**Kick-off: small two-drive robot car chassis**

Schools and hobby clubs buy our controller boards and then have nothing solid to drive. We want a small two-drive robot car chassis, ready to roll. The user adds the controller and battery. We expect to sell 5,000 a year. It is a cheap product bought in class sets, so cost matters a great deal.

What it must do:
- Carry 1.5 kg, centred under the controller.
- Reach 1.3 m/s with the wheels running free, on the user's 7.4 V pack.
- Climb a 1 in 10 ramp at full payload without overheating.
- Turn right round inside a 300 mm circle.
- Report each driven wheel's travel in steps of 0.2 mm or finer.
- Draw no more than 2.5 A a side, even stalled.

Limits:
- It fits a storage tray 170 mm long, 160 mm wide and 55 mm high.
- It weighs at most 400 g without payload.
- Everything but the wheels clears the floor by at least 7 mm.

What it must fit:
- Controller boards with 3 mm fixings on 58 x 49 mm, mounted either way round, or on a 44.5 mm square.
- Our existing leads, one per side. Each ends in a six-pin PH plug of 2 mm pitch: motor plus, encoder supply (3.3 to 5 V), channel A, channel B, ground, motor minus. Pupils must be able to plug them in from above.
- Sensors and brackets that pupils add, on 3 mm screws.

It runs indoors on classroom floors, among dust, hair and thread. A teacher must be able to pull the driven wheels off by hand to clean behind them.

The choice of processes and suppliers is open.

---

Positions are in mm from the deck's centre hole, with x toward the drive axle.

**1. What the brief loads**
- At the mass limit the loaded car weighs 1.9 kg, or 18.6 N. On the ramp, with 3% for rolling, it needs 18.6 × 0.13 = 2.4 N.
- The payload sits at x 2.5. With the finished car's own weight, the drive wheels carry about 11 N together.
- A sideways shove can put all 11 N on one wheel, with 0.8 × 11 = 9 N of side force at the floor. This case sizes the shaft and brackets. To be safe, I let both forces bend them the same way.

**2. Turning inside 300 mm**
- A steered axle at 30° with a 100 mm wheelbase turns about a point 173 mm from the car's middle. It sweeps a circle of over 500 mm, so it loses.
- Two wheels driven in opposite directions, with a swivel caster at the other end, spin the car about its axle. The farthest deck corner is then 127 mm out, which makes a 253 mm circle.
- A bought one-inch caster stands 34 high. Four 8 mm standoffs bring it level with the deck's underside at 42.

**3. Wheels between floor and tray lid**
- A 65 mm wheel is taller than the tray. A 34 mm wheel leaves about 4.5 mm under the drive.
- A 47 mm tyre puts the axle at 23.5. The lowest part of the drive, the bracket, then clears the floor by 11.0.
- At the wheel, the ramp needs 2.4 × 0.0235 / 2 = 0.028 N m a side.

**4. Twenty to one inside the motor's diameter**
- A 1.3 m/s rim speed means 528 rpm. A 24.4 mm brushed motor of the 310 size runs at about 10,500 rpm on 7.4 V, so the ratio is 20:1.
- The gearbox should be no wider than the motor. Three meshes of 13:35 at module 0.3 reach 7.2 + 5.55 = 12.75 from the axis, outside the 12.2 case.
- Four meshes fit: 14:28, then 13:28 three times, which gives 19.98:1. A 13-tooth motor pinion would give 21.5:1 and, even with the winding below, only 1.27 m/s.
- The usual winding gives 1.29 m/s with no reserve, since 1.3 needs 528 × 19.98 = 10,550 rpm. I order the motor wound for at least 11,500 rpm free, still with 2 A stalled, which costs a little torque.
- Three equal clusters turn on two fixed pins, so one pinion and one wheel serve three places. The output returns to the motor's axis.

**5. Torque through small teeth**
- The motor gives 7.4 V / 1,200 rad/s × 2 A = 12 mN m stalled. At an estimated 75% efficiency the wheel gets 0.18 N m, or 0.16 through the fuse on the encoder board. I rate the drive at 0.15 stalled and 0.04 continuous, and size the teeth for 0.20.
- On the output gear that is 0.20 / 0.0043 = 47 N. With a form factor of 0.38, a tooth bears 47 / (1.8 × 0.3 × 0.38) = 230 MPa. 42CrMo4 at 30 HRC yields at about 750 MPa, so it carries that as supplied.
- The cluster pinions also run on their pins, so of the gears they alone are hardened. The motor pinion is brass.

**6. An overhung wheel on one bush**
- The 2.97 mm shaft runs in one flanged bronze bush. The output gear locates it inside, a washer and clip outside.
- The weakest section is the clip groove, 2.3 across and 11.35 inboard of the tyre's middle. It sees 11 × 11.35 + 9 × 23.5 = 336 N mm, or about 280 MPa. Hardened 420 stainless yields at about 1,300 MPa, so it takes this even if the groove's sharp corners triple it. Running straight gives under a fifth as much, which leaves room for fatigue.
- A second bearing outside the wheel would need a frame round it. I accept the single bush, and its wear must be tested.

**7. Counting travel at the fast end**
- A disc on the wheel would need about 740 counts a turn for 0.2 mm. On the motor's tail, 26 magnetic poles and two Hall latches (not in the model yet) give 13 × 4 × 19.98 = 1,039 counts a wheel turn, or 0.14 mm each.
- The board is soldered to the motor's terminals, so no loose wires run inside.
- A stall left on puts 7.4 V × 2 A = 15 W into the motor, which soon gets hot enough to burn a pupil. So the board also carries a resettable fuse in the motor's line, beside the magnet. It holds 0.75 A, and the ramp draws about 0.4: 0.3 for the wheel's 0.028 N m, and an estimated 0.1 for the motor's own drag. It trips at 1.5 A, and a stall through its 0.45 ohm at most still draws 7.4 / (3.7 + 0.45) = 1.8 A.
- Its socket faces up into a 15 x 6 window in the deck. The mouth lies 0.75 below the deck's top, so the lead plugs in from above.

**8. A deck full of holes**
- The deck is 142.5 x 100 x 2 in 5052-H32 aluminium. With the caster trailing, the payload bends it by 6.28 N × 65 = 408 N mm. About 85 mm of metal is left at that section, so the nominal stress is 7 MPa. I estimate 25 MPa at the ends of the diagonal slots, an eighth of yield.
- In 2 mm acrylic it would sag over twenty times as far. In 4 mm it would be stiff enough, but brittle round its 64 screw holes. In 2 mm steel the car would pass 400 g.
- Each drive hangs from a 2 mm steel angle, tapped so that its deck screws go in from above.

**9. Wheels that come off by hand**
- A screw through the hub needs a tool. Instead a brass hexagon stays on the shaft, and the rim's socket snaps into its groove with three barbs.
- The hexagon carries the torque, three ribs centre the wheel, and the barbs hold it on. I estimate at least 38 N of hold at the loosest fit, against 9 N of side force.

**How the pieces are made**
- Deck: laser-cut and painted. This avoids a large die with 65 round holes, 12 slots and two windows at 5,000 a year.
- Brackets: stamped, tapped and bent in a progressive die, then painted.
- Gearbox cover and base: die-cast zinc with draft. Bores and threads are cut in one holding, so the pins stay parallel.
- Gears: turned, reamed and hobbed. The pinion and wheel of each cluster are separate, so the hob can run out past both.
- Shaft: turned, milled, hardened and ground. Coupler: hexagon bar, sawn, turned and drilled. Spacers: brass bar.
- Rim: moulded ABS with a silver face. Tyre: compression-moulded natural rubber.
- Encoder boards: made in panels.
- Bought: motors, magnets, sockets, fuses, bushes, pins, caster, standoffs, nuts, screws, washers and clips.

**Order of assembly**
1. Press the pins into the base and the wheels onto the cluster pinions. Press the bush into the cover and the output gear onto its shaft.
2. Put the shaft through the bush; fit washer and clip.
3. Press the pinion onto the motor, solder on the encoder board, and press on the magnet. Support the shaft's far end each time.
4. Screw the base to the motor, stack spacers and clusters, add 0.4 g of grease, and close the cover with two long screws.
5. Fit bracket, coupler and set screw.
6. Stretch the tyres onto the rims.
7. Screw the drives and the caster to the deck. Push the wheels on last.

For service, pulling a wheel bares the set screw and the bracket's face screws.

**Check against the brief**
- Payload 1.5 kg: met by calculation for deck, brackets (56 MPa in the flange, yield at least 140) and shaft. The caster, rated for 10 kg, sees under 10 N on the level. Bush life is to be tested.
- Speed 1.3 m/s: not shown yet; I calculate about 1.37 with an estimated drag. The first cluster shears the grease in its 0.015 bore gap at 0.58 m/s; at an estimated 0.3 Pa s this takes 0.37 N, or 0.19 mN m at the motor. For the whole gearbox I allow 0.3 mN m, which costs 2.4% of the speed, and the fuse costs 0.9%: 11,500 × 0.967 / 19.98 = 557 rpm. The drag has still to be measured; up to 0.7 mN m leaves 1.3 m/s. Beyond that, the grease must be thinner.
- Ramp: torque met, 0.028 N m needed against 0.04 continuous. Heating isn't shown: the rise from 0.4² × 3.7 = 0.6 W in the winding must be worked out and measured.
- Turning circle: met, 253 mm.
- Travel steps: met by calculation, 0.14 mm, but the Hall latches must still be added to the board. Gear play lets the wheel rock about 2° (estimate), or 0.8 mm at the tyre, and the encoder can't see it.
- Current: the 2.5 A limit is met in a stall, at 2 A. That is also the socket's full rating, so the controller must cut a long stall. If it doesn't, the fuse on the encoder board trips. Before release, tests must show that the fuse holds on the ramp and trips before the motor can burn a pupil. A stall at part throttle can stay under 1.5 A, where the fuse may not cut it, so that must be tested too. At 1.4 A the winding still takes 1.4² × 3.7 = 7 W, so the motor needs a thermal cut-out, which has yet to be designed in. A reversal at full speed misses the limit, with up to 2 × 7.4 / 3.7 = 4 A for a moment; the controller must brake first.
- Tray: met, 149.5 x 144 x 48 in 170 x 160 x 55, measured with the caster trailing and over its studs.
- Mass: met, about 330 g of 400: deck 69, brackets 38, gearmotors 138, wheels 44, caster 31, fixings 12.
- Floor clearance: met, 8.3 against 7, at the caster's fork.
- Board patterns, added sensors and leads from above: met, with 3.2 holes on all three patterns and to spare, and sockets wired in the leads' order. A board that reaches over the windows, from x 43.5, needs tall spacers or must go on after the leads.
- Wheels off by hand: to be tested. I estimate a pull of 110 N, which is stiff. If it is too much, the 0.25 barbs must be lower.
- Dust and hair: to be tested. The gears are enclosed, but the encoders are open and need covers.
- Cost: not costed. Quotes for 5,000 a year are needed before tooling.

Two more points are open: the caster has soft races and a single ball row, whose wear needs a test, and nothing but the motors' own drag holds the car on a ramp, so a parked car needs a chock or a brake.

design.py (build123d, millimetres) builds the pieces and their assembly, and ends with product, the parts list, where each made piece names the folder of its shop programs. Its other words: bodies: what moves as one, the first standing still; joins: how the copies of a body hold; joints: a tree, each at 0 in the pose drawn; couples: gears, screws, belts and cables; rolls: how it runs on the floor; cables: drawn only; order: each copy with the way it comes from, and how far; show: about six seconds of the product at work; along: threaded on before the wire is fixed; carries: the load of its use; yearly: how many are made in a year; spec: the ratings, loads, sizes and flows of such a product; drives: what moves each axis; tools: tool points with their payload. Part 1 of 2:

FILE: design.py
"""Mini two-drive robot car chassis: an aluminium deck, two encoder gearmotors with rubber wheels, and a swivel caster."""

from math import acos, asin, atan2, cos, degrees, pi, radians, sin, sqrt, tan

from build123d import *


# Layout. The car drives toward +x; the origin lies on the floor under the deck's centre hole.
TYRE_D = 47
AXLE_X, AXLE_Z = 51, TYRE_D / 2
DECK_Z = 42  # underside
SWIVEL_X = -46.5

# Deck, gloss black; the payload sags it 0.15 and stresses the ends of the diagonal slots to 25 MPa, an eighth of yield
DECK_T, DECK_W, DECK_REAR, DECK_FRONT = 2, 100, -68.5, 74
DECK_REAR_R, DECK_FRONT_R = 10, 5
HOLE_D, CENTRE_HOLE_D = 3.2, 10
STAR_SLOT = (11.5, 22)  # radii of the four diagonal slots' ends
CONTROLLER_X, CONTROLLER_PATTERNS = 2.5, [(58, 49), (49, 58), (44.5, 44.5)]
SERVO_X, SERVO_PCD, SERVO_HOLES = -49, 16, 8
BRACKET_PITCH, BRACKET_ROW, SPARE_ROWS = 16, 32, (27.5, 42)
CASTER_PATTERN = (23, 30)
SPARE_HOLES = [(-63, 44), (-58.5, 45.5), (-54, 41.5), (-54.5, 32), (-54, 27.5), (-49.5, 19), (-36, 45.5),
               (-38, 41.5), (-37.5, 32), (-38, 27.5), (-19, 46.5), (13.5, 35), (33.5, 35), (69, 45.5)]  # and mirrored
SIDE_SLOTS = [[(-18.5, 40), (2, 40)], [(-27, 44), (-24, 44)], [(24, 46.5), (26.5, 44), (29, 44)]]  # and mirrored
CROSS_SLOT_X, CROSS_SLOT_L = (33, 69.5), 20
WINDOW, WINDOW_Y = (15, 6), 6.5  # each takes a PH 2.0 six-pin socket and its plug

# Drive. Its pieces lie along z, which points out along the axle; places are distances from the car's middle.
CASE_D, COVER_L, BASE_L, CAN_L = 24.4, 14, 5, 18.5
FACE_AT = 48.5
BASE_AT = FACE_AT - COVER_L - BASE_L
RIM_AT, MAGNET_AT = 72, 2.5
LEAD_IN, FINE_LEAD = 0.3, 0.15  # the fine one where a narrow thrust face must stay; what enters there has the full one

# Motor bracket
BRACKET_T, BRACKET_W, BRACKET_BEND_R = 2, 25, 1.5
BRACKET_FLANGE, BRACKET_CORNER_R = 25, 3
BRACKET_H = DECK_Z - AXLE_Z
FACE_SCREW_PITCH, M3_CLEAR, BRACKET_PILOT_D = 17, 3.4, 7.2

# Gear train of 20:1: the motor pinion drives three equal clusters, and the last of them the output gear
# Teeth and bores together let the wheel rock about 2 degrees. Only the cluster pinions are hardened; the wheels stay as hobbed,
# at 30 HRC: a tooth bears 175 MPa at stall, and its flank 670 MPa at the rated torque
MODULE, PRESSURE_ANGLE, BACKLASH = 0.3, 20, 0.015
MOTOR_TEETH, PINION_TEETH, WHEEL_TEETH = 14, 13, 28
SHIFT, OUTPUT_SHIFT = 0.3, 0.24
NOSE_L, WHEEL_W, PINION_W, COLLAR_L = 0.4, 1.8, 2.5, 0.3
CLUSTER_L = NOSE_L + WHEEL_W + PINION_W + COLLAR_L
SPACER_D, SPACER_BORE, SPACER_L = 3, 2.1, CLUSTER_L / 2
PIN_D, PIN_L, PIN_BORE = 2, 18, 2.05
WHEEL_BORE, OUTPUT_BORE, PRESS, END_PLAY = 3.2, 2.2, 0.02, 0.1
GEAR_PRESS = 0.03  # the plain seats that carry the torque, ground to h6, in bores reamed to H7
GREASE = "0.4 g of lithium grease, NLGI 2, on the pins, thrust faces and teeth"
PIN_R = MODULE * (MOTOR_TEETH + WHEEL_TEETH) / 2
PIN_PITCH = MODULE * (PINION_TEETH + WHEEL_TEETH) / 2
PIN_A_ANGLE = 275
PIN_B_ANGLE = PIN_A_ANGLE - 2 * degrees(asin(PIN_PITCH / 2 / PIN_R))
FIRST_RATIO, STAGE_RATIO = WHEEL_TEETH / MOTOR_TEETH, WHEEL_TEETH / PINION_TEETH

# Gearbox cover and base, inside
COVER_BORE, COVER_FRONT, COVER_EDGE_R = 22.4, 3, 0.5
BOSS_D, BOSS_H = 7, 1.8
DRAFT_OUT, DRAFT_IN, DRAFT_PIN, SEAM = 0.8, 1.2, 2, 0.2
TIE_R, TIE_ANGLE, M2_CLEAR, TIE_HEAD_D, TIE_HEAD_DEPTH = 9, 145, 2.2, 4.3, 1.8
BASE_WEB, BASE_RECESS_D, SPIGOT_D, SPIGOT_H = 2.4, 20.6, 22.1, 0.7  # the web keeps the motor screws' tips off the field magnets
PIN_BOSS_D, TIE_BOSS_D, BOSS_TOP, BASE_ROOT_R = 4.2, 3.8, BASE_L + SPIGOT_H, 0.3
CAST_LEAD = 0.7  # depth of a cast 45 degree funnel; reaming leaves its mouth as the lead-in
GEARS_AT = BASE_AT + BOSS_TOP + END_PLAY

# Output shaft, bush and coupler
SHAFT_D, SHAFT_PLAY, SHAFT_L, FLAT_L, FLAT_Y = 3, 0.03, 18.5, 8.5, 1
BUSH_D, BUSH_PRESS, BUSH_L, BUSH_FLANGE_D, BUSH_FLANGE_T = 5, 0.03, 5, 6.5, 0.5  # s7 in an H7 seat
BUSH_AT = FACE_AT - COVER_FRONT
OUTPUT_GEAR_AT, SEAT_L = BUSH_AT - BUSH_FLANGE_T - END_PLAY - WHEEL_W, WHEEL_W + LEAD_IN
SHAFT_AT = OUTPUT_GEAR_AT - LEAD_IN
WASHER_AT, WASHER_T = BUSH_AT + BUSH_L + END_PLAY, 0.5
CLIP_AT, CLIP_T, GROOVE_D, GROOVE_W = WASHER_AT + WASHER_T + END_PLAY / 2, 0.6, 2.3, 0.65  # DIN 6799, size 2.3
WASHER_D, CLIP_D, CLIP_MOUTH = 7, 6, 1.94
COUPLER_AT, COUPLER_AF, COUPLER_L, SET_SCREW, SET_SCREW_Z = CLIP_AT + CLIP_T, 8, 15, (2.5, 3), 2.5
CATCH_D, CATCH_W, CATCH_Z = 7, 1.8, 4.7  # the coupler's groove for the hub's barbs

# 310 motor
CAN_WALL, CAN_FRONT, CAN_EDGE_R, NOTCH, CAN_LIP = 0.7, 0.8, 0.8, (3, 2.8), (0.3, 1.3)
MOTOR_BOSS_D, MOTOR_BOSS_H, MOTOR_SCREW_PITCH, MOTOR_THREAD_L = 6.2, 1.5, 16, 1.8
MOTOR_SHAFT_D, MOTOR_BUSH_D, MOTOR_BUSH_L = 2, 4.4, 1.8
CAN_BORE = CASE_D - 2 * CAN_WALL
FIELD_BORE, FIELD_L, FIELD_ARC, CORE_Z = 17.2, 11, 130, -7.5
CORE_D, CORE_L, CORE_HUB_D, POLE_W, SHOE_T, SHOE_ARC = 16.4, 8, 5, 2.6, 1.3, 100
COIL_R, COIL_BUILD = (2.7, 5.9), 1.5
COMMUTATOR_D, COMMUTATOR_Z = 3.6, (-16.6, -13.2)
END_PLATE_T, HOLDER_T, HOLDER_H = 0.5, 0.8, 3
TERMINAL, TERMINAL_XY, TERMINAL_TIP = (0.3, 1.4), (4.2, -8.2), 1
BRUSH_Z, BRUSH_W, CARBON = -15, 1.6, 1.6
MOTOR_PINION_AT = GEARS_AT + NOSE_L + WHEEL_W - PINION_W

# Encoder
BOARD_D, BOARD_T, BOARD_FLAT = 23, 1.2, 10.8
BOARD_TAB, BOARD_HOLE_D, TERMINAL_HOLE_D = (15.5, 18), 4, 1.7
MAGNET_D, MAGNET_L, SENSOR_R = 14, 4.5, 6
# JST S6B-PH-K. Its tails pass 1 above the can, and its mouth lies sunk in the middle of the deck's window,
# so that a seated plug stands above the deck for the fingers
SOCKET_Y, SOCKET_PINS, SOCKET_PITCH, SOCKET_HOLE_D = 13.5, 6, 2, 0.75
SOCKET, SOCKET_BACK, SOCKET_WALL, SOCKET_LEAD, SOCKET_TAIL = (13.9, 7.6, 4.8), 1.35, 0.5, 0.5, 3.4
BOARD_AT = WINDOW_Y + SOCKET[2] / 2 + BOARD_T
END_RIM_H = BASE_AT - CAN_L - BOARD_AT
FUSE, FUSE_XY = (3.2, 4.5, 0.8), (-9.1, 0)  # size 1812, outside the magnet's rim and on the side of the plus terminal

# Rim; its origin is the middle of its outer face
RIM_D, RIM_BORE, RIM_W, RIM_EDGE_R = 37.2, 33.8, 19, 0.4
RIM_STEP_D, RIM_STEP_Z, SPOKE_BACK = 31.4, -3, -4.2
BAND_D, BEAD_W = 39, 2.9  # locates the tyre's beads
SPOKES, SPOKE_DRAFT, RIM_DRAFT = 5, 7, 1
DISH = [(2.8, -2.5), (10, -0.4), (17.2, -0.4)]  # radius and height of the spokes' faces
SPOKE_HALF, SPOKE_TAPER, CROTCH_R = 2.55, 1.5, 4.3  # half a split spoke's width at the lip
SPLIT_HALF, SPLIT_TAPER, SPLIT_OPEN, SPLIT_NOSE_R = 1.8, 3.5, (7, 15), 1.8
STAR_FLOOR, CAP_D, CAP_H = -3.3, 3.8, 0.6
LUG_R, LUG_HOLE_D, LUG_FLOOR, LUG_NUT_D, LUG_NUT_H = 5.1, 2.6, -2.9, 1.3, 0.7
# The hub's hexagon drives the wheel, and three ribs centre it on the coupler. Slits part its mouth into three fingers,
# each with a barb that snaps into the coupler's groove; the wheel goes on and off by hand
HUB_FLOOR, HUB_DEPTH, HUB_WALL, HUB_PLAY, HUB_DRAFT = COUPLER_AT + COUPLER_L - RIM_AT, 11, 1.3, 0.1, 0.6
HUB_RIBS, HUB_RIB_W, HUB_RIB_RAMP, HUB_GRIP = 3, 1.2, 1.5, 0.09
BARB_H, BARB_LAND, BARB_ANGLE = 0.25, 0.3, 30
SLIT_W, SLIT_L, SLIT_R = 2, 7, 0.9
WHEEL_TURN = {"right": 42, "left": 20}

# Tyre; it shares the rim's origin
TYRE_FACE, TYRE_W, TYRE_CROWN, SHOULDER_R = -0.2, 18.6, 0.6, 2.4
TREAD_T, TYRE_STRETCH = 2.9, 1.5
GROOVE_DEPTH, GROOVE_WIDE, SIPE_DEPTH, SIPE_WIDE, SIPE_SLANT = 0.5, 0.5, 0.35, 0.35, 48
TREAD_GROOVES, TREAD_PITCHES, SIPE_END_D = (-3.8, -7.5, -10.2, -14), 30, 43.6

# Caster, a one-inch swivel caster that is bought whole. Its standoffs level the deck
CASTER_WHEEL_D, CASTER_WHEEL_W, CASTER_CROWN, CASTER_EDGE_R = 25, 13, 1, 2.2
CASTER_HUB_D, CASTER_HUB_W, CASTER_BORE = 8, 13.6, 5.3
TRAIL = 16
STANDOFF_L, STANDOFF_STUD, STANDOFF_AF = 8, 6, 4.7
CASTER_TOP, CASTER_T = DECK_Z - STANDOFF_L, 1.2
PLATE_EAR_R, PLATE_WAIST, PLATE_HOLE_D, DOME_H, DOME_R, DOME_ANGLE, DOME_LAND = 4, 1.2, 3.5, 2, 1.8, 45, 0.6
BALL_D, BALLS, RACE_R, RACE_ARC_R, RACE_EDGE_R, RACE_ANGLE = 2.5, 14, 7, 1.95, 1.45, 35
RACE_DEPTH = (RACE_ARC_R + RACE_EDGE_R) * (1 - cos(radians(RACE_ANGLE)))
RACE_HALF = (RACE_ARC_R + RACE_EDGE_R) * sin(radians(RACE_ANGLE))
DOME_Z = CASTER_TOP - DOME_H - CASTER_T
BALL_Z = DOME_Z + RACE_DEPTH - BALL_D / 2
CROWN_Z = 2 * BALL_Z - DOME_Z
FORK_R, FORK_GAP, FORK_NECK_R, FORK_BEND_R = 10.5, 14.4, 14, 1.5  # inside sizes
FORK_SKIRT, FORK_CROWN_END, FORK_THROAT_R, EYE_R, LEG_ANGLE = 5, -11, 7, 4.2, 55
FORK_DROP = CROWN_Z - CASTER_WHEEL_D / 2
KINGPIN_HEAD, KINGPIN_SET, SWIVEL_PLAY = (8, 1.2), (5.6, 0.8), 0.2
KINGPIN_SHOULDER = DOME_Z - (CROWN_Z - CASTER_T - SWIVEL_PLAY)
SHANK_D, SHANK_HOLE_D, RIVET_D, RIVET_HOLE_D = 5, 5.2, 4, 4.1  # shanks and tails of both shoulder rivets
AXLE_HEAD, AXLE_ROLL, AXLE_HOLLOW = (7.5, 1.3), (6.4, 1), (2.9, 1)
AXLE_SHOULDER = FORK_GAP + CASTER_T
AXLE_GRIP = AXLE_SHOULDER + CASTER_T

# Screws: thread, length, head diameter, head height. All screws and studs carry a dry locking patch
DECK_SCREW = (3, 6, 5, 2)
M3_SCREW, CASTER_SCREW, TIE_SCREW, MOTOR_SCREW = (3, 5, 5.6, 2.4), (3, 6, 5.6, 2.4), (2, 16, 4, 1.6), (2, 4, 4, 1.6)
NUT_AF, NUT_H, HEX_CHAMFER = 5.5, 2.4, 30

UP = (Align.CENTER, Align.CENTER, Align.MIN)
DOWN = (Align.CENTER, Align.CENTER, Align.MAX)


def polar(r, angle):
    return (r * cos(radians(angle)), r * sin(radians(angle)))


def lean(height, angle):
    return abs(height) * tan(radians(angle))


def corners(centre_x, size):
    return [(centre_x + i * size[0] / 2, j * size[1] / 2) for i in (-1, 1) for j in (-1, 1)]


def circles(part, radius, z=None):
    """The round edges of that radius, at height z if one is given."""
    found = part.edges().filter_by(GeomType.CIRCLE).filter_by(lambda e: abs(e.radius - radius) < 1e-3)
    return found if z is None else found.filter_by(lambda e: abs(e.arc_center.Z - z) < 1e-3)


def nearest(sketch, *points):
    return [sketch.vertices().sort_by_distance(Vector(p))[0] for p in points]


PIN_A, PIN_B = polar(PIN_R, PIN_A_ANGLE), polar(PIN_R, PIN_B_ANGLE)
TIES = [polar(TIE_R, TIE_ANGLE), polar(TIE_R, TIE_ANGLE + 180)]
FACE_SCREWS = [(s * FACE_SCREW_PITCH / 2, 0) for s in (-1, 1)]
MOTOR_SCREWS = [(s * MOTOR_SCREW_PITCH / 2, 0) for s in (-1, 1)]
TERMINALS = [(s * TERMINAL_XY[0], TERMINAL_XY[1]) for s in (-1, 1)]
SOCKET_LEADS = [((k - (SOCKET_PINS - 1) / 2) * SOCKET_PITCH, SOCKET_Y) for k in range(SOCKET_PINS)]
DECK_SCREWS = corners(AXLE_X, (BRACKET_PITCH, 2 * BRACKET_ROW))
FLANGE_HOLES = [(s * BRACKET_PITCH / 2, BRACKET_ROW - FACE_AT) for s in (-1, 1)]
STUDS = corners(SWIVEL_X, CASTER_PATTERN)


# ---------------------------------------------------------------- deck and brackets

def deck_holes():
    holes = [(x, s * y) for x, y in SPARE_HOLES for s in (-1, 1)] + DECK_SCREWS + STUDS
    holes += [p for size in CONTROLLER_PATTERNS for p in corners(CONTROLLER_X, size)]
    holes += [p for row in SPARE_ROWS for p in corners(AXLE_X, (BRACKET_PITCH, 2 * row))]
    ring = [polar(SERVO_PCD / 2, k * 360 / SERVO_HOLES) for k in range(SERVO_HOLES)]
    return holes + [(SERVO_X + x, y) for x, y in ring]


def deck_slots():
    paths = [[(x, s * y) for x, y in path] for path in SIDE_SLOTS for s in (-1, 1)]
    paths += [[(x, -CROSS_SLOT_L / 2), (x, CROSS_SLOT_L / 2)] for x in CROSS_SLOT_X]
    paths += [[polar(r, angle) for r in STAR_SLOT] for angle in range(45, 360, 90)]
    return [(Vector(a), Vector(b)) for path in paths for a, b in zip(path, path[1:])]


def make_deck():
    with BuildPart() as deck:
        with BuildSketch() as plan:
            with Locations((DECK_REAR, 0)):
                Rectangle(DECK_FRONT - DECK_REAR, DECK_W, align=(Align.MIN, Align.CENTER))
            fillet(plan.vertices().group_by(Axis.X)[0], DECK_REAR_R)
            fillet(plan.vertices().group_by(Axis.X)[-1], DECK_FRONT_R)
            Circle(CENTRE_HOLE_D / 2, mode=Mode.SUBTRACT)
            with Locations(*deck_holes()):
                Circle(HOLE_D / 2, mode=Mode.SUBTRACT)
            for start, end in deck_slots():
                SlotCenterPoint((start + end) / 2, end, HOLE_D, mode=Mode.SUBTRACT)
            with Locations((AXLE_X, -WINDOW_Y), (AXLE_X, WINDOW_Y)):
                Rectangle(*WINDOW, mode=Mode.SUBTRACT)
        extrude(amount=DECK_T)
    return deck.part


def make_motor_bracket():
    """An angle whose leg lies on the gearbox face (z = 0) and whose flange lies under the deck."""
    under = BRACKET_H - BRACKET_T
    with BuildPart() as bracket:
        with BuildSketch(Plane.YZ) as section:
            Polygon((-BRACKET_W / 2, 0), (under, 0), (under, -BRACKET_FLANGE), (BRACKET_H, -BRACKET_FLANGE),
                    (BRACKET_H, BRACKET_T), (-BRACKET_W / 2, BRACKET_T), align=None)
            fillet(nearest(section, (under, 0)), BRACKET_BEND_R)
            fillet(nearest(section, (BRACKET_H, BRACKET_T)), BRACKET_BEND_R + BRACKET_T)
        extrude(amount=BRACKET_W / 2, both=True)
        with BuildSketch():
            Circle(BRACKET_W / 2)
            Rectangle(BRACKET_W, BRACKET_H, align=(Align.CENTER, Align.MIN))
        extrude(amount=BRACKET_FLANGE, both=True, mode=Mode.INTERSECT)
        fillet(bracket.edges().filter_by(Axis.Y).group_by(Axis.Z)[0], BRACKET_CORNER_R)
        with BuildSketch():
            Circle(BRACKET_PILOT_D / 2)
            with Locations(*FACE_SCREWS):
                Circle(M3_CLEAR / 2)
        extrude(amount=BRACKET_T, mode=Mode.SUBTRACT)
        # Tapped M3 for the deck screws
        with BuildSketch(Plane.XZ.offset(-BRACKET_H)):
            with Locations(*FLANGE_HOLES):
                Circle(DECK_SCREW[0] / 2)
        extrude(amount=BRACKET_T, mode=Mode.SUBTRACT)
    return bracket.part


# ---------------------------------------------------------------- gearbox

def funnel(hole_d):
    """The radii at the mouth and at the end of a hole's cast lead-in."""
    return hole_d / 2 + LEAD_IN, hole_d / 2 + LEAD_IN - CAST_LEAD


def cover_casting():
    """A die-cast cup; z = 0 is its face."""
    outer, bore, boss = CASE_D / 2, COVER_BORE / 2, BOSS_D / 2
    shoulder, floor = (outer - lean(COVER_L, DRAFT_OUT), 0), (bore - lean(COVER_L - COVER_FRONT, DRAFT_IN), -COVER_FRONT)
    mouth, nose = (bore, -COVER_L), (boss - lean(BOSS_H, DRAFT_IN), BOSS_H)
    with BuildPart() as cover:
        with BuildSketch(Plane.XZ) as section:
            Polygon((0, -COVER_FRONT), floor, mouth, (outer, -COVER_L), shoulder, (boss, 0), nose, (0, BOSS_H), align=None)
            fillet(nearest(section, shoulder, floor), COVER_EDGE_R)
            chamfer(nearest(section, mouth, nose), LEAD_IN)
        revolve(axis=Axis.Z)
        with Locations(*TIES):
            Cone(TIE_HEAD_D / 2, TIE_HEAD_D / 2 + lean(TIE_HEAD_DEPTH, DRAFT_PIN), TIE_HEAD_DEPTH, align=DOWN, mode=Mode.SUBTRACT)
        # Lead-ins on the inside, where the bush and the gear pins enter
        for spots, d in (([(0, 0)], BUSH_D), ([PIN_A, PIN_B], PIN_BORE)):
            with Locations((0, 0, -COVER_FRONT)), Locations(*spots):
                Cone(*funnel(d), CAST_LEAD, align=UP, mode=Mode.SUBTRACT)
    return cover.part


def make_gearbox_cover():
    casting = cover_casting()
    with BuildPart() as cover:
        add(casting)
        Hole(BUSH_D / 2)
        with Locations(*TIES):
            Hole(M2_CLEAR / 2)
        with Locations(PIN_A, PIN_B):
            Hole(PIN_BORE / 2)
        # Tapped M3 for the bracket
        with Locations(*FACE_SCREWS):
            Hole(M3_SCREW[0] / 2)
    return cover.part


def base_casting():
    """A die-cast dish with a spigot for the cover, and bosses for the gear pins and tie screws; z = 0 lies on the motor."""
    outer, spigot, recess, height = CASE_D / 2, SPIGOT_D / 2, BASE_RECESS_D / 2, BOSS_TOP - BASE_WEB
    heel, floor = (outer - lean(BASE_L, DRAFT_OUT), 0), (recess - lean(height, DRAFT_PIN), BASE_WEB)
    with BuildPart() as base:
        with BuildSketch(Plane.XZ) as section:
            Polygon((0, 0), heel, (outer, BASE_L - SEAM), (outer - SEAM, BASE_L), (spigot, BASE_L), (spigot - lean(SPIGOT_H, DRAFT_PIN), BOSS_TOP),
                    (recess, BOSS_TOP), floor, (0, BASE_WEB), align=None)
            chamfer(nearest(section, heel), LEAD_IN)
        revolve(axis=Axis.Z)
        for spots, d in (([PIN_A, PIN_B], PIN_BOSS_D), (TIES, TIE_BOSS_D)):
            with Locations((0, 0, BASE_WEB)), Locations(*spots):
                Cone(d / 2 + lean(height, DRAFT_PIN), d / 2, height, align=UP)
        fillet(base.edges().filter_by_position(Axis.Z, BASE_WEB - 0.01, BASE_WEB + 0.01), BASE_ROOT_R)
        # Lead-in for the motor's boss
        Cone(*funnel(MOTOR_BOSS_D), CAST_LEAD, align=UP, mode=Mode.SUBTRACT)
    return base.part


def make_gearbox_base():
    casting = base_casting()
    with BuildPart() as base:
        add(casting)
        Hole(MOTOR_BOSS_D / 2)
        with Locations((0, 0, BOSS_TOP)), Locations(PIN_A, PIN_B):
            CounterSinkHole(PIN_D / 2, PIN_D / 2 + FINE_LEAD, counter_sink_angle=90)
        with Locations(*MOTOR_SCREWS):
            Hole(M2_CLEAR / 2)
        # Tapped M2 for the tie screws
        with Locations(*TIES):
            Hole(TIE_SCREW[0] / 2)
    return base.part


def tip_d(teeth, shift):
    return MODULE * (teeth + 2 + 2 * shift)


def gear_outline(teeth, shift):
    """Involute teeth, the first of them on +x."""
    angle = radians(PRESSURE_ANGLE)
    pitch_r = MODULE * teeth / 2
    base_r, tip_r, root_r = pitch_r * cos(angle), tip_d(teeth, shift) / 2, pitch_r - MODULE * (1.25 - shift)
    thick = MODULE * (pi / 2 + 2 * shift * tan(angle)) - BACKLASH

    def half(r):
        at = acos(min(base_r / r, 1))
        return degrees(thick / 2 / pitch_r + tan(angle) - angle - tan(at) + at)

    foot_r = max(base_r, root_r)
    flank = (foot_r, (foot_r + tip_r) / 2, tip_r)
    with BuildSketch() as outline:
        with BuildLine():
            for k in range(teeth):
                at, gap = k * 360 / teeth, (k + 0.5) * 360 / teeth
                ThreePointArc(*[polar(r, at - half(r)) for r in flank])
                ThreePointArc(*[polar(tip_r, at + s * half(tip_r)) for s in (-1, 0, 1)])
                ThreePointArc(*[polar(r, at + half(r)) for r in flank[::-1]])
                ThreePointArc(polar(foot_r, at + half(foot_r)), polar(root_r, gap), polar(foot_r, 2 * gap - at - half(foot_r)))
        make_face()
    return outline.sketch


def spur_gear(teeth, shift, width, bore, lead_in=LEAD_IN):
    """Its top face, which has the lead-in, goes onto the shaft first."""
    outline = gear_outline(teeth, shift)
    with BuildPart() as gear:
        extrude(outline, amount=width, dir=(0, 0, 1))
        Hole(bore / 2)
        chamfer(circles(gear, bore / 2, width), lead_in)
    return gear.part


def make_motor_pinion():
    return spur_gear(MOTOR_TEETH, SHIFT, PINION_W, MOTOR_SHAFT_D)


def make_cluster_wheel():
    return spur_gear(WHEEL_TEETH, -SHIFT, WHEEL_W, WHEEL_BORE)


def make_output_gear():
    return spur_gear(WHEEL_TEETH, OUTPUT_SHIFT, WHEEL_W, OUTPUT_BORE, FINE_LEAD)


def make_cluster_pinion():
    """Runs on a gear pin; the cluster wheel is pressed on its seat, up to the teeth."""
    outline = gear_outline(PINION_TEETH, SHIFT)
    with BuildPart() as pinion:
        # The seat's nose stands out of the wheel, and keeps its teeth clear of the base's bosses and spigot
        Cylinder((WHEEL_BORE + GEAR_PRESS) / 2, NOSE_L + WHEEL_W, align=UP)
        chamfer(pinion.edges().group_by(Axis.Z)[0], FINE_LEAD)
        with BuildSketch(Plane.XY.offset(NOSE_L + WHEEL_W)):
            add(outline)
        extrude(amount=PINION_W)
        # Thrust collar; it keeps the second cluster's teeth clear of the output gear through all their end float
        with Locations((0, 0, CLUSTER_L)):
            Cylinder(SPACER_D / 2, COLLAR_L, align=DOWN)
        Hole(PIN_BORE / 2)
        chamfer(circles(pinion, PIN_BORE / 2, 0), FINE_LEAD)
    return pinion.part


def make_gear_spacer():
    with BuildPart() as spacer:
        Cylinder(SPACER_D / 2, SPACER_L, align=UP)
        Hole(SPACER_BORE / 2)
        chamfer(circles(spacer, SPACER_BORE / 2, 0), FINE_LEAD)
    return spacer.part


def make_output_shaft():
    with BuildPart() as shaft:
        # The output gear is pressed on its seat up to the journal's shoulder, which so sets the end float
        Cylinder((OUTPUT_BORE + GEAR_PRESS) / 2, SEAT_L, align=UP)
        with Locations((0, 0, SEAT_L)):
            Cylinder((SHAFT_D - SHAFT_PLAY) / 2, SHAFT_L - SEAT_L, align=UP)
        chamfer(shaft.edges().group_by(Axis.Z)[0] + shaft.edges().group_by(Axis.Z)[-1], LEAD_IN)
        with BuildSketch(Plane.XY.offset(CLIP_AT - SHAFT_AT)):
            Circle(SHAFT_D)
            Circle(GROOVE_D / 2, mode=Mode.SUBTRACT)
        extrude(amount=GROOVE_W, mode=Mode.SUBTRACT)
        with Locations((0, FLAT_Y, SHAFT_L)):
            Box(SHAFT_D, SHAFT_D, FLAT_L, align=(Align.CENTER, Align.MIN, Align.MAX), mode=Mode.SUBTRACT)
    return shaft.part


def make_output_bush():
    with BuildPart() as bush:
        Cylinder((BUSH_D + BUSH_PRESS) / 2, BUSH_L, align=UP)
        chamfer(bush.edges().group_by(Axis.Z)[-1], LEAD_IN)
        Cylinder(BUSH_FLANGE_D / 2, BUSH_FLANGE_T, align=DOWN)
        Hole(SHAFT_D / 2)
        chamfer(circles(bush, SHAFT_D / 2), FINE_LEAD)
    return bush.part


def make_gear_pin():
    with BuildPart() as pin:
        Cylinder((PIN_D + PRESS) / 2, PIN_L, align=UP)
        chamfer(pin.edges().filter_by(GeomType.CIRCLE), LEAD_IN)
    return pin.part


# ---------------------------------------------------------------- 310 motor, bought whole

def make_motor_can():
    with BuildPart() as can:
        Cylinder(CASE_D / 2, CAN_L, align=DOWN)
        fillet(can.edges().group_by(Axis.Z)[-1], CAN_EDGE_R)
        # The lip, swaged in onto the end plate
        with BuildSketch(Plane.XZ):
            with Locations((CASE_D / 2, -CAN_L)):
                Polygon((0, 0), (0, CAN_LIP[1]), (-CAN_LIP[0], 0), align=None)
        revolve(axis=Axis.Z, mode=Mode.SUBTRACT)
        with Locations((0, 0, -CAN_FRONT)):
            Cylinder(CAN_BORE / 2, CAN_L, align=DOWN, mode=Mode.SUBTRACT)
        Cylinder(MOTOR_BOSS_D / 2 - SHAFT_PLAY / 2, MOTOR_BOSS_H, align=UP)
        chamfer(can.edges().group_by(Axis.Z)[-1], LEAD_IN)
        Hole(MOTOR_BUSH_D / 2)
        with Locations(*MOTOR_SCREWS):
            Cylinder(MOTOR_SCREW[0] / 2 + CAN_WALL, MOTOR_THREAD_L, align=DOWN)
            Hole(MOTOR_SCREW[0] / 2)
        # Notches that key the brush holder
        with Locations((0, 0, -CAN_L)):
            Box(2 * CASE_D, *NOTCH, align=UP, mode=Mode.SUBTRACT)
    return can.part


def sector(inner_r, outer_r, arc):
    """A piece of a ring, centred on +x."""
    with BuildSketch() as piece:
        with BuildLine():
            outer = CenterArc((0, 0), outer_r, -arc / 2, arc)
            inner = CenterArc((0, 0), inner_r, -arc / 2, arc)
            Line(inner @ 0, outer @ 0)
            Line(inner @ 1, outer @ 1)
        make_face()
    return piece.sketch


def make_field_magnet():
    outline = sector(FIELD_BORE / 2, CAN_BORE / 2, FIELD_ARC)
    with BuildPart() as magnet:
        extrude(outline, amount=FIELD_L / 2, both=True)
    return magnet.part


def make_rotor_bush():
    with BuildPart() as bush:
        Cylinder(MOTOR_BUSH_D / 2, MOTOR_BUSH_L, align=DOWN)
        Hole((MOTOR_SHAFT_D + SHAFT_PLAY) / 2)
    return bush.part


def make_motor_rotor():
    """The shaft with its three-pole core, and a spacer toward each bush."""
    shoe = sector(CORE_D / 2 - SHOE_T, CORE_D / 2, SHOE_ARC)
    tail, tip = MAGNET_AT - BASE_AT, MOTOR_PINION_AT + PINION_W - BASE_AT
    with BuildPart() as rotor:
        with Locations((0, 0, tail)):
            Cylinder(MOTOR_SHAFT_D / 2, tip - tail, align=UP)
        chamfer(rotor.edges().filter_by(GeomType.CIRCLE), FINE_LEAD)
        # The knurl under the pinion is drawn as a plain band
        with Locations((0, 0, MOTOR_PINION_AT - BASE_AT)):
            Cylinder((MOTOR_SHAFT_D + PRESS) / 2, PINION_W - LEAD_IN, align=UP)
        with BuildSketch(Plane.XY.offset(CORE_Z)):
            Circle(CORE_HUB_D / 2)
            with PolarLocations(0, 3):
                Rectangle(CORE_D / 2 - SHOE_T / 2, POLE_W, align=(Align.MIN, Align.CENTER))
                add(shoe)
        extrude(amount=CORE_L / 2, both=True)
        with Locations((0, 0, CORE_Z)):
            Cylinder(COMMUTATOR_D / 2, MOTOR_BOSS_H - MOTOR_BUSH_L - 2 * END_PLAY - CORE_Z, align=UP)
        # The rear spacer keeps the encoder's magnet within its sensors' range; it is an insulating washer, drawn with the shaft
        with Locations((0, 0, COMMUTATOR_Z[0])):
            Cylinder(COMMUTATOR_D / 2, COMMUTATOR_Z[0] + CAN_L - END_PLATE_T - HOLDER_T - END_PLAY, align=DOWN)
    return rotor.part


def make_rotor_coil():
    with BuildPart() as coil:
        with BuildSketch(Plane.YZ.offset(COIL_R[0])):
            RectangleRounded(POLE_W + 2 * COIL_BUILD, CORE_L + 2 * COIL_BUILD, COIL_BUILD)
            Rectangle(POLE_W, CORE_L, mode=Mode.SUBTRACT)
        extrude(amount=COIL_R[1] - COIL_R[0])
    return coil.part


def make_commutator():
    with BuildPart() as commutator:
        with BuildSketch(Plane.XY.offset(COMMUTATOR_Z[0])):
            Circle(COMMUTATOR_D / 2)
            Circle(MOTOR_SHAFT_D / 2, mode=Mode.SUBTRACT)
            with PolarLocations(COMMUTATOR_D / 2, 3):
                Rectangle(2 * LEAD_IN, LEAD_IN, mode=Mode.SUBTRACT)
        extrude(amount=COMMUTATOR_Z[1] - COMMUTATOR_Z[0])
    return commutator.part


def make_motor_end_plate():
    """Closes the can (z = 0); its rim carries the encoder board."""
    with BuildPart() as plate:
        Cylinder(CAN_BORE / 2, END_RIM_H, align=DOWN)
        Cylinder(CAN_BORE / 2, END_PLATE_T, align=UP)
        # Two lugs in the mouths of the can's notches
        Box(CASE_D - CAN_WALL, NOTCH[0], END_PLATE_T, align=UP)
        Cylinder(CAN_BORE / 2 - END_PLATE_T, END_RIM_H, align=DOWN, mode=Mode.SUBTRACT)
        # The rim is open where the board's tracks run out to the socket
        Box(SOCKET[0], CASE_D, END_RIM_H, align=(Align.CENTER, Align.MIN, Align.MAX), mode=Mode.SUBTRACT)
        Cylinder(MOTOR_BUSH_D / 2 + END_PLATE_T, MOTOR_BUSH_L - END_PLATE_T - HOLDER_T, align=DOWN)
        Hole(MOTOR_BUSH_D / 2)
        with Locations(*TERMINALS):
            Hole(TERMINAL_HOLE_D / 2 + LEAD_IN)
    return plate.part


def make_brush_holder():
    with BuildPart() as holder:
        Cylinder(CAN_BORE / 2, HOLDER_H, align=UP)
        Box(CASE_D - CAN_WALL, NOTCH[0], NOTCH[1] - END_PLATE_T, align=UP)
        with Locations((0, 0, HOLDER_T)):
            Cylinder(CAN_BORE / 2 - HOLDER_T, HOLDER_H, align=UP, mode=Mode.SUBTRACT)
        Hole(MOTOR_BUSH_D / 2)
        with Locations(*TERMINALS):
            Box(*TERMINAL, 2 * HOLDER_H, mode=Mode.SUBTRACT)
    return holder.part


def brush(side):
    """A terminal with its spring arm and carbon; side is 1 or -1, the half of the can that it lies in."""
    x, y = TERMINAL_XY
    foot, back = BOARD_AT - BOARD_T - TERMINAL_TIP - BASE_AT, COMMUTATOR_D / 2 + CARBON
    with BuildPart() as arm:
        with Locations((side * x, y, foot)):
            Box(*TERMINAL, BRUSH_Z + BRUSH_W / 2 - foot, align=UP)
        with BuildSketch(Plane.XY.offset(BRUSH_Z)):
            with BuildLine():
                Polyline([(side * u, v) for u, v in [
                    (x - TERMINAL[0] / 2, y), (back, -CARBON / 2), (COMMUTATOR_D / 2, -CARBON / 2), (COMMUTATOR_D / 2, CARBON / 2),
                    (back + TERMINAL[0], CARBON / 2), (back + TERMINAL[0], -CARBON / 2), (x + TERMINAL[0] / 2, y)]], close=True)
            make_face()
        extrude(amount=BRUSH_W / 2, both=True)
    return arm.part


def make_plus_brush():
    return brush(-1)


def make_minus_brush():
    return brush(1)


# ---------------------------------------------------------------- encoder

def board_outline():
    with BuildSketch() as outline:
        Circle(BOARD_D / 2)
        Rectangle(*BOARD_TAB, align=(Align.CENTER, Align.MIN))
        fillet(outline.vertices().filter_by(lambda v: v.Y > 1), 1)
        with Locations((0, -BOARD_FLAT)):
            Rectangle(BOARD_D, BOARD_D, align=(Align.CENTER, Align.MAX), mode=Mode.SUBTRACT)
        Circle(BOARD_HOLE_D / 2, mode=Mode.SUBTRACT)
    return outline.sketch


def make_encoder_board():
    outline = board_outline()
    with BuildPart() as board:
        extrude(outline, amount=BOARD_T)
        with Locations(*TERMINALS):
            Hole(TERMINAL_HOLE_D / 2)
        with Locations(*SOCKET_LEADS):
            Hole(SOCKET_HOLE_D / 2)
    return board.part


def make_encoder_socket():
    """Side-entry PH 2.0 socket on the board's top (z = 0); it opens upward in the deck's window."""
    wide, deep, high = SOCKET
    mouth = SOCKET_Y - SOCKET_BACK + deep
    with BuildPart() as socket:
        with Locations((0, mouth, 0)):
            Box(wide, deep, high, align=(Align.CENTER, Align.MAX, Align.MIN))
        with Locations((0, mouth, high / 2)):
            Box(wide - 2 * SOCKET_WALL, deep - 2 * SOCKET_BACK, high - 2 * SOCKET_WALL, align=(Align.CENTER, Align.MAX, Align.CENTER), mode=Mode.SUBTRACT)
        # Keyway for the plug's rib
        with Locations((0, mouth, high)):
            Box(wide - 3 * SOCKET_PITCH, deep / 2, high / 2, align=(Align.CENTER, Align.MAX, Align.MAX), mode=Mode.SUBTRACT)
        with Locations(*SOCKET_LEADS):
            Box(SOCKET_LEAD, SOCKET_LEAD, SOCKET_TAIL, align=DOWN)
            with Locations((0, 0, high / 2)):
                Box(SOCKET_LEAD, deep - 2 * SOCKET_BACK, SOCKET_LEAD, align=(Align.CENTER, Align.MIN, Align.CENTER))
    return socket.part


def make_motor_fuse():
    """A resettable fuse in the motor's line; z = 0 lies on the board."""
    with BuildPart() as fuse_chip:
        Box(*FUSE, align=UP)
    return fuse_chip.part


def make_encoder_magnet():
    with BuildPart() as magnet:
        Cylinder(MAGNET_D / 2, MAGNET_L, align=UP)
        Hole((MOTOR_SHAFT_D - PRESS) / 2)
        chamfer(magnet.edges().filter_by(GeomType.CIRCLE), LEAD_IN)
    return magnet.part


# ---------------------------------------------------------------- drive wheels

def hex_bar(across_flats, length):
    """A hexagon with flats toward y, its corners chamfered at both ends."""
    corner_r = across_flats / sqrt(3)
    drop = lean(corner_r - across_flats / 2 + LEAD_IN / 3, HEX_CHAMFER)
    face_r = across_flats / 2 - LEAD_IN / 3
    with BuildPart() as bar:
        with BuildSketch():
            RegularPolygon(corner_r, 6)
        extrude(amount=length)
        with BuildSketch(Plane.XZ):
            Polygon((0, 0), (face_r, 0), (2 * corner_r - face_r, 2 * drop), (2 * corner_r - face_r, length - 2 * drop), (face_r, length), (0, length), align=None)
        revolve(axis=Axis.Z, mode=Mode.INTERSECT)
    return bar.part


def make_wheel_coupler():
    """Slid on the shaft up to the clip, and screwed tight before the wheel is pushed over it."""
    bar = hex_bar(COUPLER_AF, COUPLER_L)
    with BuildPart() as coupler:
        add(bar)
        Hole(SHAFT_D / 2)
        chamfer(circles(coupler, SHAFT_D / 2, 0), LEAD_IN)
        with BuildSketch(Plane.XY.offset(CATCH_Z)):
            Circle(COUPLER_AF)
            Circle(CATCH_D / 2, mode=Mode.SUBTRACT)
        extrude(amount=CATCH_W, mode=Mode.SUBTRACT)
        # Tapped M2.5 for the set screw
        with BuildSketch(Plane.XZ):
            with Locations((0, SET_SCREW_Z)):
                Circle(SET_SCREW[0] / 2)
        extrude(amount=-COUPLER_AF, mode=Mode.SUBTRACT)
    return coupler.part


def vee(half_width, taper, nose_r, reach):
    """The wedge between two neighbouring spokes, whose edges stand half_width off the spokes' middles at the lip."""
    sector_half, slope = radians(180 / SPOKES), tan(radians(taper))
    x = (half_width - slope * RIM_BORE / 2) / (tan(sector_half) - slope)
    end = Vector(reach, half_width + slope * (reach - RIM_BORE / 2))
    apex = Vector(x, x * tan(sector_half))
    with BuildSketch() as wedge:
        Polygon(apex, end, Vector(polar(1.3 * reach, 180 / SPOKES)), Vector(end.X, -end.Y).rotate(Axis.Z, 360 / SPOKES), align=None)
        fillet(nearest(wedge, apex), nose_r)
    return wedge.sketch


def rim_spokes():
    """Five dished split spokes; each pair of ribs meets its neighbour round a mock wheel nut."""
    window = vee(SPOKE_HALF, SPOKE_TAPER, CROTCH_R, RIM_D)
    land = vee(SPLIT_HALF, SPLIT_TAPER, SPLIT_NOSE_R, RIM_D)
    with BuildPart() as splits:
        with BuildSketch(Plane.XZ):
            Polygon((0, 0), (0, STAR_FLOOR), (SPLIT_OPEN[0], STAR_FLOOR), (SPLIT_OPEN[0] + LEAD_IN, SPOKE_BACK),
                    (SPLIT_OPEN[1], SPOKE_BACK), (RIM_BORE / 2, 0), align=None)
        revolve(axis=Axis.Z)
        with BuildSketch(Plane.XY.offset(SPOKE_BACK)):
            with PolarLocations(0, SPOKES):
                add(offset(land, lean(SPOKE_BACK, SPOKE_DRAFT), kind=Kind.INTERSECTION, mode=Mode.PRIVATE))
        extrude(amount=1 - SPOKE_BACK, taper=SPOKE_DRAFT, mode=Mode.SUBTRACT)
    with BuildPart() as spokes:
        with BuildSketch(Plane.XZ):
            with BuildLine():
                dish = ThreePointArc(*DISH)
                Polyline(dish @ 1, (DISH[-1][0], SPOKE_BACK), (0, SPOKE_BACK), (0, DISH[0][1]), dish @ 0)
            make_face()
        revolve(axis=Axis.Z)
        with BuildSketch():
            with PolarLocations(0, SPOKES):
                add(window)
        extrude(amount=SPOKE_BACK - 1, taper=SPOKE_DRAFT, mode=Mode.SUBTRACT)
        add(splits.part, mode=Mode.SUBTRACT)
        with Locations((0, 0, STAR_FLOOR)):
            Cone(CAP_D / 2 + lean(CAP_H, SPOKE_DRAFT), CAP_D / 2, CAP_H, align=UP)
        with Locations((0, 0, LUG_FLOOR)), PolarLocations(LUG_R, SPOKES, 180 / SPOKES):
            Cone(LUG_HOLE_D / 2, LUG_HOLE_D / 2 + lean(LUG_FLOOR, 2), -LUG_FLOOR, align=UP, mode=Mode.SUBTRACT)
            Cone(LUG_NUT_D / 2, LUG_NUT_D / 2 - lean(LUG_NUT_H, 15), LUG_NUT_H, align=UP)
    return spokes.part


def rim_hub():
    """A hexagon socket behind the spokes; the coupler's end stops on its floor."""
    mouth, flat = HUB_FLOOR - HUB_DEPTH, (COUPLER_AF + HUB_PLAY) / 2
    mouth_flat, crest = flat + lean(HUB_DEPTH, HUB_DRAFT), (COUPLER_AF - HUB_GRIP) / 2
    root_flat = mouth_flat + HUB_WALL + lean(SPOKE_BACK - mouth, HUB_DRAFT)
    tip, land = crest - BARB_H, mouth + HUB_RIB_RAMP
    barb = [(crest, land + BARB_LAND + BARB_H / tan(radians(BARB_ANGLE))), (tip, land + BARB_LAND), (tip, land)]
    slit = [(SLIT_W / 2 + lean(SLIT_L, HUB_DRAFT), mouth), (SLIT_W / 2, mouth + SLIT_L)]
    # Each section: its height, and the distance of its flats from the axis
    outside = [(mouth, mouth_flat + HUB_WALL), (SPOKE_BACK - RIM_EDGE_R, root_flat), (SPOKE_BACK, root_flat + RIM_EDGE_R)]
    inside = [(mouth, mouth_flat + LEAD_IN), (mouth + LEAD_IN, mouth_flat), (HUB_FLOOR, flat)]
    with BuildPart() as hub:
        for sections, corner_r, mode in ((outside, HUB_WALL, Mode.ADD), (inside, LEAD_IN, Mode.SUBTRACT)):
            for z, half in sections:
                with BuildSketch(Plane.XY.offset(z)) as section:
                    RegularPolygon(half, 6, major_radius=False)
                    fillet(section.vertices(), corner_r)
            loft(ruled=True, mode=mode)
        # Ribs without draft, each with a ramp at the mouth that rises to its barb, and a slit in the flat opposite
        for k in range(HUB_RIBS):
            with BuildSketch(Plane.YZ.rotated((0, 0, k * 360 / HUB_RIBS))):
                Polygon((crest, HUB_FLOOR), *barb, (mouth_flat + LEAD_IN / 3, mouth + LEAD_IN),
                        (mouth_flat + LEAD_IN / 3, HUB_FLOOR), align=None)
            extrude(amount=HUB_RIB_W / 2, both=True)
            with BuildSketch(Plane.XZ.rotated((0, 0, k * 360 / HUB_RIBS))) as gap:
                Polygon(*slit, *[(-x, z) for x, z in slit[::-1]], align=None)
                fillet(gap.vertices().group_by(Axis.Y)[-1], SLIT_R)
            extrude(amount=COUPLER_AF, mode=Mode.SUBTRACT)
    return hub.part


def make_rim():
    spokes, hub = rim_spokes(), rim_hub()
    seat, bore, band, step = RIM_D / 2, RIM_BORE / 2, BAND_D / 2, RIM_STEP_D / 2
    band_end = BEAD_W - RIM_W
    with BuildPart() as rim:
        with BuildSketch(Plane.XZ) as barrel:
            Polygon((bore, 0), (bore - lean(RIM_STEP_Z, 2), RIM_STEP_Z), (step, RIM_STEP_Z), (step - lean(1, SPOKE_DRAFT), SPOKE_BACK),
                    (bore, SPOKE_BACK), (bore + lean(RIM_W + SPOKE_BACK, RIM_DRAFT), -RIM_W), (seat - lean(BEAD_W, RIM_DRAFT), -RIM_W),
                    (seat, band_end), (band - lean(band_end - SPOKE_BACK, RIM_DRAFT), band_end + LEAD_IN), (band, SPOKE_BACK),
                    (band - lean(1, SPOKE_DRAFT), -BEAD_W - LEAD_IN), (seat, -BEAD_W), (seat - lean(BEAD_W, RIM_DRAFT), 0), align=None)
            fillet(barrel.vertices().group_by(Axis.Y)[-1] + barrel.vertices().group_by(Axis.Y)[0], RIM_EDGE_R)
            fillet(nearest(barrel, (bore, RIM_STEP_Z), (bore, SPOKE_BACK), (seat, band_end), (seat, -BEAD_W)), RIM_EDGE_R)
        revolve(axis=Axis.Z)
        add(spokes)
        add(hub)
    return rim.part


def tyre_outline(inset=0):
    """The tyre's crowned section, or what lies inset under its tread."""
    bore, r = (RIM_D - TYRE_STRETCH) / 2, TYRE_D / 2 - inset
    front, back = TYRE_FACE, TYRE_FACE - TYRE_W
    with BuildSketch() as outline:
        with BuildLine():
            tread = ThreePointArc((r - TYRE_CROWN, back), (r, (front + back) / 2), (r - TYRE_CROWN, front))
            Polyline(tread @ 1, (bore, front), (bore, back), tread @ 0)
        make_face()
        fillet(outline.vertices().group_by(Axis.X)[-1], SHOULDER_R)
    return outline.sketch


def tread_skin(z_from, z_to, depth):
    """The section of a cut of that depth in the tread, between two heights."""
    carcass = tyre_outline(depth)
    with BuildSketch() as skin:
        with Locations((SIPE_END_D / 2, z_from)):
            Rectangle(TREAD_T, z_to - z_from, align=(Align.MIN, Align.MIN))
        add(carcass, mode=Mode.SUBTRACT)
    return skin.sketch


def tread_sipes():
    """The sipes of one pitch of the tread."""
    outer, second, third, inner = TREAD_GROOVES
    pitch, back = 360 / TREAD_PITCHES, TYRE_FACE - TYRE_W
    # Each sipe: its place in the pitch, and the heights between which it runs
    cross = [(0, outer, 0), (0.5, outer + 1, 0), (0.15, second, outer), (0.3, third, second),
             (0.65, outer - 1.3, outer), (0.8, second - 1, second + 1), (0, back, inner), (0.5, back, inner - 1)]
    skins = [(place * pitch, tread_skin(low, high, SIPE_DEPTH)) for place, low, high in cross]
    with BuildPart() as sipes:
        for angle, skin in skins:
            with BuildSketch(Plane.XZ.rotated((0, 0, angle))):
                add(skin)
            extrude(amount=SIPE_WIDE / 2, both=True)
        with BuildSketch(Plane.YZ.offset(TYRE_D / 2 - SIPE_DEPTH - TYRE_CROWN / 10)):
            with Locations((0, (third + inner) / 2)):
                Rectangle(SIPE_WIDE, (third - inner) / cos(radians(SIPE_SLANT)), rotation=SIPE_SLANT)
        extrude(amount=2 * SIPE_DEPTH)
    return sipes.part


def make_tyre():
    """A hollow tyre, stretched over the rim so that its two beads lie on either side of the rim's band."""
    # Its tread is drawn as fitted and its beads as moulded
    outline, sipes, pitch = tyre_outline(), tread_sipes(), 360 / TREAD_PITCHES
    grooves = [tread_skin(z - GROOVE_WIDE / 2, z + GROOVE_WIDE / 2, GROOVE_DEPTH) for z in TREAD_GROOVES]
    with BuildPart() as one_pitch:
        with BuildSketch(Plane.XZ.rotated((0, 0, -pitch / 10))) as section:
            add(outline)
            chamfer(section.vertices().group_by(Axis.X)[0], LEAD_IN)
            with Locations((0, -RIM_W / 2)):
                RectangleRounded(TYRE_D - 2 * TREAD_T, RIM_W - 2 * BEAD_W, 1, mode=Mode.SUBTRACT)
            add(grooves, mode=Mode.SUBTRACT)
        revolve(axis=Axis.Z, revolution_arc=pitch)
        with PolarLocations(0, 2, 0, 2 * pitch):
            add(sipes, mode=Mode.SUBTRACT)
    first, *others = [one_pitch.part.solid().rotate(Axis.Z, k * pitch) for k in range(TREAD_PITCHES)]
    with BuildPart() as tyre:
        add(first.fuse(*others, glue=True), clean=False)
    return tyre.part


# ---------------------------------------------------------------- caster, bought whole

def race_steps(way):
    """The middle line of a sheet from its axis out through the ball groove, which bulges up (1) or down (-1)."""
    return [RACE_R - RACE_HALF, (RACE_EDGE_R, way * RACE_ANGLE), (RACE_ARC_R, -2 * way * RACE_ANGLE), (RACE_EDGE_R, way * RACE_ANGLE)]


def under_face(steps, middle, face, floor):
    """The half section from floor up to the top (face = 1) or the underside (-1) of a round pressing.
    Its middle line starts on the axis at height middle; a step is a length, or a radius and an angle."""
    off = face * CASTER_T / 2
    with BuildSketch(Plane.XZ) as section:
        with BuildLine():
            at, way = Vector(0, middle + off), Vector(1, 0)
            for step in steps:
                if isinstance(step, tuple):
                    edge = JernArc(at, way, step[0] - (off if step[1] > 0 else -off), step[1])
                else:
                    edge = Line(at, at + way * step)
                at, way = edge @ 1, edge % 1
            Polyline(at, (at.X, floor), (0, floor), (0, middle + off))
        make_face()
    return section.sketch


def plate_form(face):
    """All that lies under one face of the caster plate; z = 0 is the plate's top."""
    slope = (DOME_H - 2 * DOME_R * (1 - cos(radians(DOME_ANGLE)))) / sin(radians(DOME_ANGLE))
    steps = race_steps(1) + [DOME_LAND, (DOME_R, DOME_ANGLE), slope, (DOME_R, -DOME_ANGLE), CASTER_PATTERN[0]]
    section = under_face(steps, -DOME_H - CASTER_T / 2, face, -FORK_DROP)
    with BuildPart() as form:
        revolve(section, Axis.Z)
    return form.part

def plate_outline():
    """Four ears round the screw holes, and hollow sides between them."""
    x, y = CASTER_PATTERN[0] / 2, CASTER_PATTERN[1] / 2
    hollow_r = y * y / (2 * PLATE_WAIST) + PLATE_WAIST / 2 - PLATE_EAR_R
    blend = degrees(asin(y / (hollow_r + PLATE_EAR_R)))
    with BuildSketch() as outline:
        with BuildLine():
            side = JernArc((x + PLATE_EAR_R - PLATE_WAIST, 0), (0, 1), hollow_r, -blend)
            ear = JernArc(side @ 1, side % 1, PLATE_EAR_R, 90 + blend)
            Line(ear @ 1, (0, (ear @ 1).Y))
            mirror(about=Plane.YZ)
            mirror(about=Plane.XZ)
        make_face()
    return outline.sketch


def make_caster_plate():
    top, underside, outline = plate_form(1), plate_form(-1), plate_outline()
    with BuildPart() as plate:
        add(top)
        add(underside, mode=Mode.SUBTRACT)
        extrude(outline, amount=FORK_DROP, both=True, mode=Mode.INTERSECT)
        Hole(RIVET_HOLE_D / 2)
        with Locations(*corners(0, CASTER_PATTERN)):
            Hole(PLATE_HOLE_D / 2)
    return plate.part


def fork_form(face):
    """All that lies within the outside (face = 1) or the inside (-1) of the fork; z = 0 is the crown's top."""
    grow = (face + 1) / 2 * CASTER_T
    neck = degrees(acos((FORK_GAP / 2 + FORK_NECK_R) / (FORK_R + FORK_NECK_R)))
    floor, tail = -2 * FORK_DROP, -2 * TRAIL
    race = under_face(race_steps(-1), -CASTER_T / 2, face, floor)
    with BuildPart() as form:
        with BuildSketch(Plane.XY.offset(floor)):
            with BuildLine():
                nose = JernArc((FORK_R + grow, 0), (0, 1), FORK_R + grow, 90 + neck)
                cheek = JernArc(nose @ 1, nose % 1, FORK_NECK_R - grow, -neck)
                Polyline(cheek @ 1, (tail, (cheek @ 1).Y), (tail, 0))
                mirror(about=Plane.XZ)
            make_face()
        extrude(amount=grow - CASTER_T - floor, dir=(0, 0, 1))
        fillet(form.edges().group_by(Axis.Z)[-1].filter_by(lambda e: e.center().X > tail + 1), FORK_BEND_R + grow)
        Hole(RACE_R + RACE_HALF)
        revolve(race, Axis.Z)
    return form.part


def fork_side():
    """The fork seen from the side: a skirt round the nose, and legs that sweep back to the eyes."""
    eye, nose = Vector(-TRAIL, -FORK_DROP), 2 * FORK_R
    front = eye + Vector(polar(EYE_R, LEG_ANGLE - 90))
    throat = Vector(front.X + (-FORK_SKIRT - front.Y) / tan(radians(LEG_ANGLE)), -FORK_SKIRT)
    top = Vector(FORK_CROWN_END, 1)
    rear = eye + Vector(polar(EYE_R, degrees(atan2((top - eye).Y, (top - eye).X) + acos(EYE_R / (top - eye).length))))
    with BuildSketch(Plane.XZ) as side:
        with BuildLine():
            Polyline(front, throat, (nose, -FORK_SKIRT), (nose, 1), top, rear)
            ThreePointArc(rear, eye + Vector(polar(EYE_R, 240)), front)
        make_face()
        fillet(nearest(side, throat), FORK_THROAT_R)
    return side.sketch


def make_caster_fork():
    outside, inside, side = fork_form(1), fork_form(-1), fork_side()
    with BuildPart() as fork:
        add(outside)
        add(inside, mode=Mode.SUBTRACT)
        extrude(side, amount=2 * FORK_R, both=True, mode=Mode.INTERSECT)
        Hole(SHANK_HOLE_D / 2)
        for d, reach in ((RIVET_HOLE_D, FORK_GAP), (SHANK_HOLE_D, -FORK_GAP)):
            with BuildSketch(Plane.XZ):
                with Locations((-TRAIL, -FORK_DROP)):
                    Circle(d / 2)
            extrude(amount=reach, mode=Mode.SUBTRACT)
    return fork.part


def make_kingpin():
    """A shoulder rivet, as set; the fork turns on its shoulder, and z = 0 is under its head."""
    with BuildPart() as pin:
        Cylinder(KINGPIN_HEAD[0] / 2, KINGPIN_HEAD[1], align=DOWN)
        fillet(pin.edges().group_by(Axis.Z)[0], 2 * LEAD_IN)
        Cylinder(SHANK_D / 2, KINGPIN_SHOULDER, align=UP)
        Cylinder(RIVET_D / 2, KINGPIN_SHOULDER + CASTER_T, align=UP)
        with Locations((0, 0, KINGPIN_SHOULDER + CASTER_T)):
            Cylinder(KINGPIN_SET[0] / 2, KINGPIN_SET[1], align=UP)
        fillet(pin.edges().group_by(Axis.Z)[-1], 2 * LEAD_IN)
    return pin.part


def make_caster_axle():
    """A semi-tubular rivet with its tail rolled over; its shoulder keeps the legs off the wheel, and z = 0 is under its head."""
    head_r, roll_r, hollow_r = AXLE_HEAD[0] / 2, AXLE_ROLL[0] / 2, AXLE_HOLLOW[0] / 2
    end, floor = AXLE_GRIP + AXLE_ROLL[1], AXLE_GRIP - AXLE_HOLLOW[1]
    with BuildPart() as axle:
        with BuildSketch(Plane.XZ) as section:
            with BuildLine():
                dome = TangentArc((0, -AXLE_HEAD[1]), (head_r, -LEAD_IN), tangent=(1, 0))
                Polyline(dome @ 1, (head_r, 0), (SHANK_D / 2, 0), (SHANK_D / 2, AXLE_SHOULDER), (RIVET_D / 2, AXLE_SHOULDER),
                         (RIVET_D / 2, AXLE_GRIP), (roll_r, AXLE_GRIP), (roll_r, end), (hollow_r, end), (hollow_r, floor), (0, floor), dome @ 0)
            make_face()
            fillet(section.vertices().group_by(Axis.Y)[-1], 0.8 * AXLE_ROLL[1])
        revolve(axis=Axis.Z)
    return axle.part


def make_caster_wheel():
    r, w, hub = CASTER_WHEEL_D / 2, CASTER_WHEEL_W / 2, CASTER_HUB_W / 2
    side = [(CASTER_HUB_D / 2, w), (CASTER_HUB_D / 2 - (hub - w), hub), (CASTER_BORE / 2 + LEAD_IN, hub), (CASTER_BORE / 2, hub - LEAD_IN)]
    with BuildPart() as wheel:
        with BuildSketch(Plane.XZ) as section:
            with BuildLine():
                tread = ThreePointArc((r - CASTER_CROWN, -w), (r, 0), (r - CASTER_CROWN, w))
                Polyline(tread @ 1, *side, *[(x, -z) for x, z in side[::-1]], tread @ 0)
            make_face()
            fillet(section.vertices().group_by(Axis.X)[-1], CASTER_EDGE_R)
        revolve(axis=Axis.Z)
    return wheel.part


# ---------------------------------------------------------------- standard parts

def make_ball():
    with BuildPart() as ball:
        Sphere(BALL_D / 2)
    return ball.part


def pan_screw(d, length, head_d, head_h):
    with BuildPart() as screw:
        Cylinder(d / 2, length, align=DOWN)
        chamfer(screw.edges().group_by(Axis.Z)[0], 0.12 * d)
        Cylinder(head_d / 2, head_h, align=UP)
        fillet(screw.edges().group_by(Axis.Z)[-1], 0.55 * head_h)
        # Cross recess
        for plane in (Plane.XZ, Plane.YZ):
            with BuildSketch(plane):
                Polygon((-d / 2, head_h), (-d / 6, head_h / 4), (d / 6, head_h / 4), (d / 2, head_h), align=None)
            extrude(amount=d / 9, both=True, mode=Mode.SUBTRACT)
    return screw.part


def make_deck_screw():
    return pan_screw(*DECK_SCREW)


def make_face_screw():
    return pan_screw(*M3_SCREW)


def make_tie_screw():
    return pan_screw(*TIE_SCREW)


def make_motor_screw():
    return pan_screw(*MOTOR_SCREW)


def make_caster_screw():
    return pan_screw(*CASTER_SCREW)


def make_set_screw():
    d, length = SET_SCREW
    with BuildPart() as screw:
        Cylinder(d / 2, length, align=DOWN)
        chamfer(screw.edges().group_by(Axis.Z)[0], 0.12 * d)
        with BuildSketch():
            RegularPolygon(d / 4, 6, major_radius=False)
        extrude(amount=-0.4 * length, mode=Mode.SUBTRACT)
    return screw.part


def make_nut():
    bar = hex_bar(NUT_AF, NUT_H)
    with BuildPart() as nut:
        add(bar)
        Hole(M3_SCREW[0] / 2)
    return nut.part
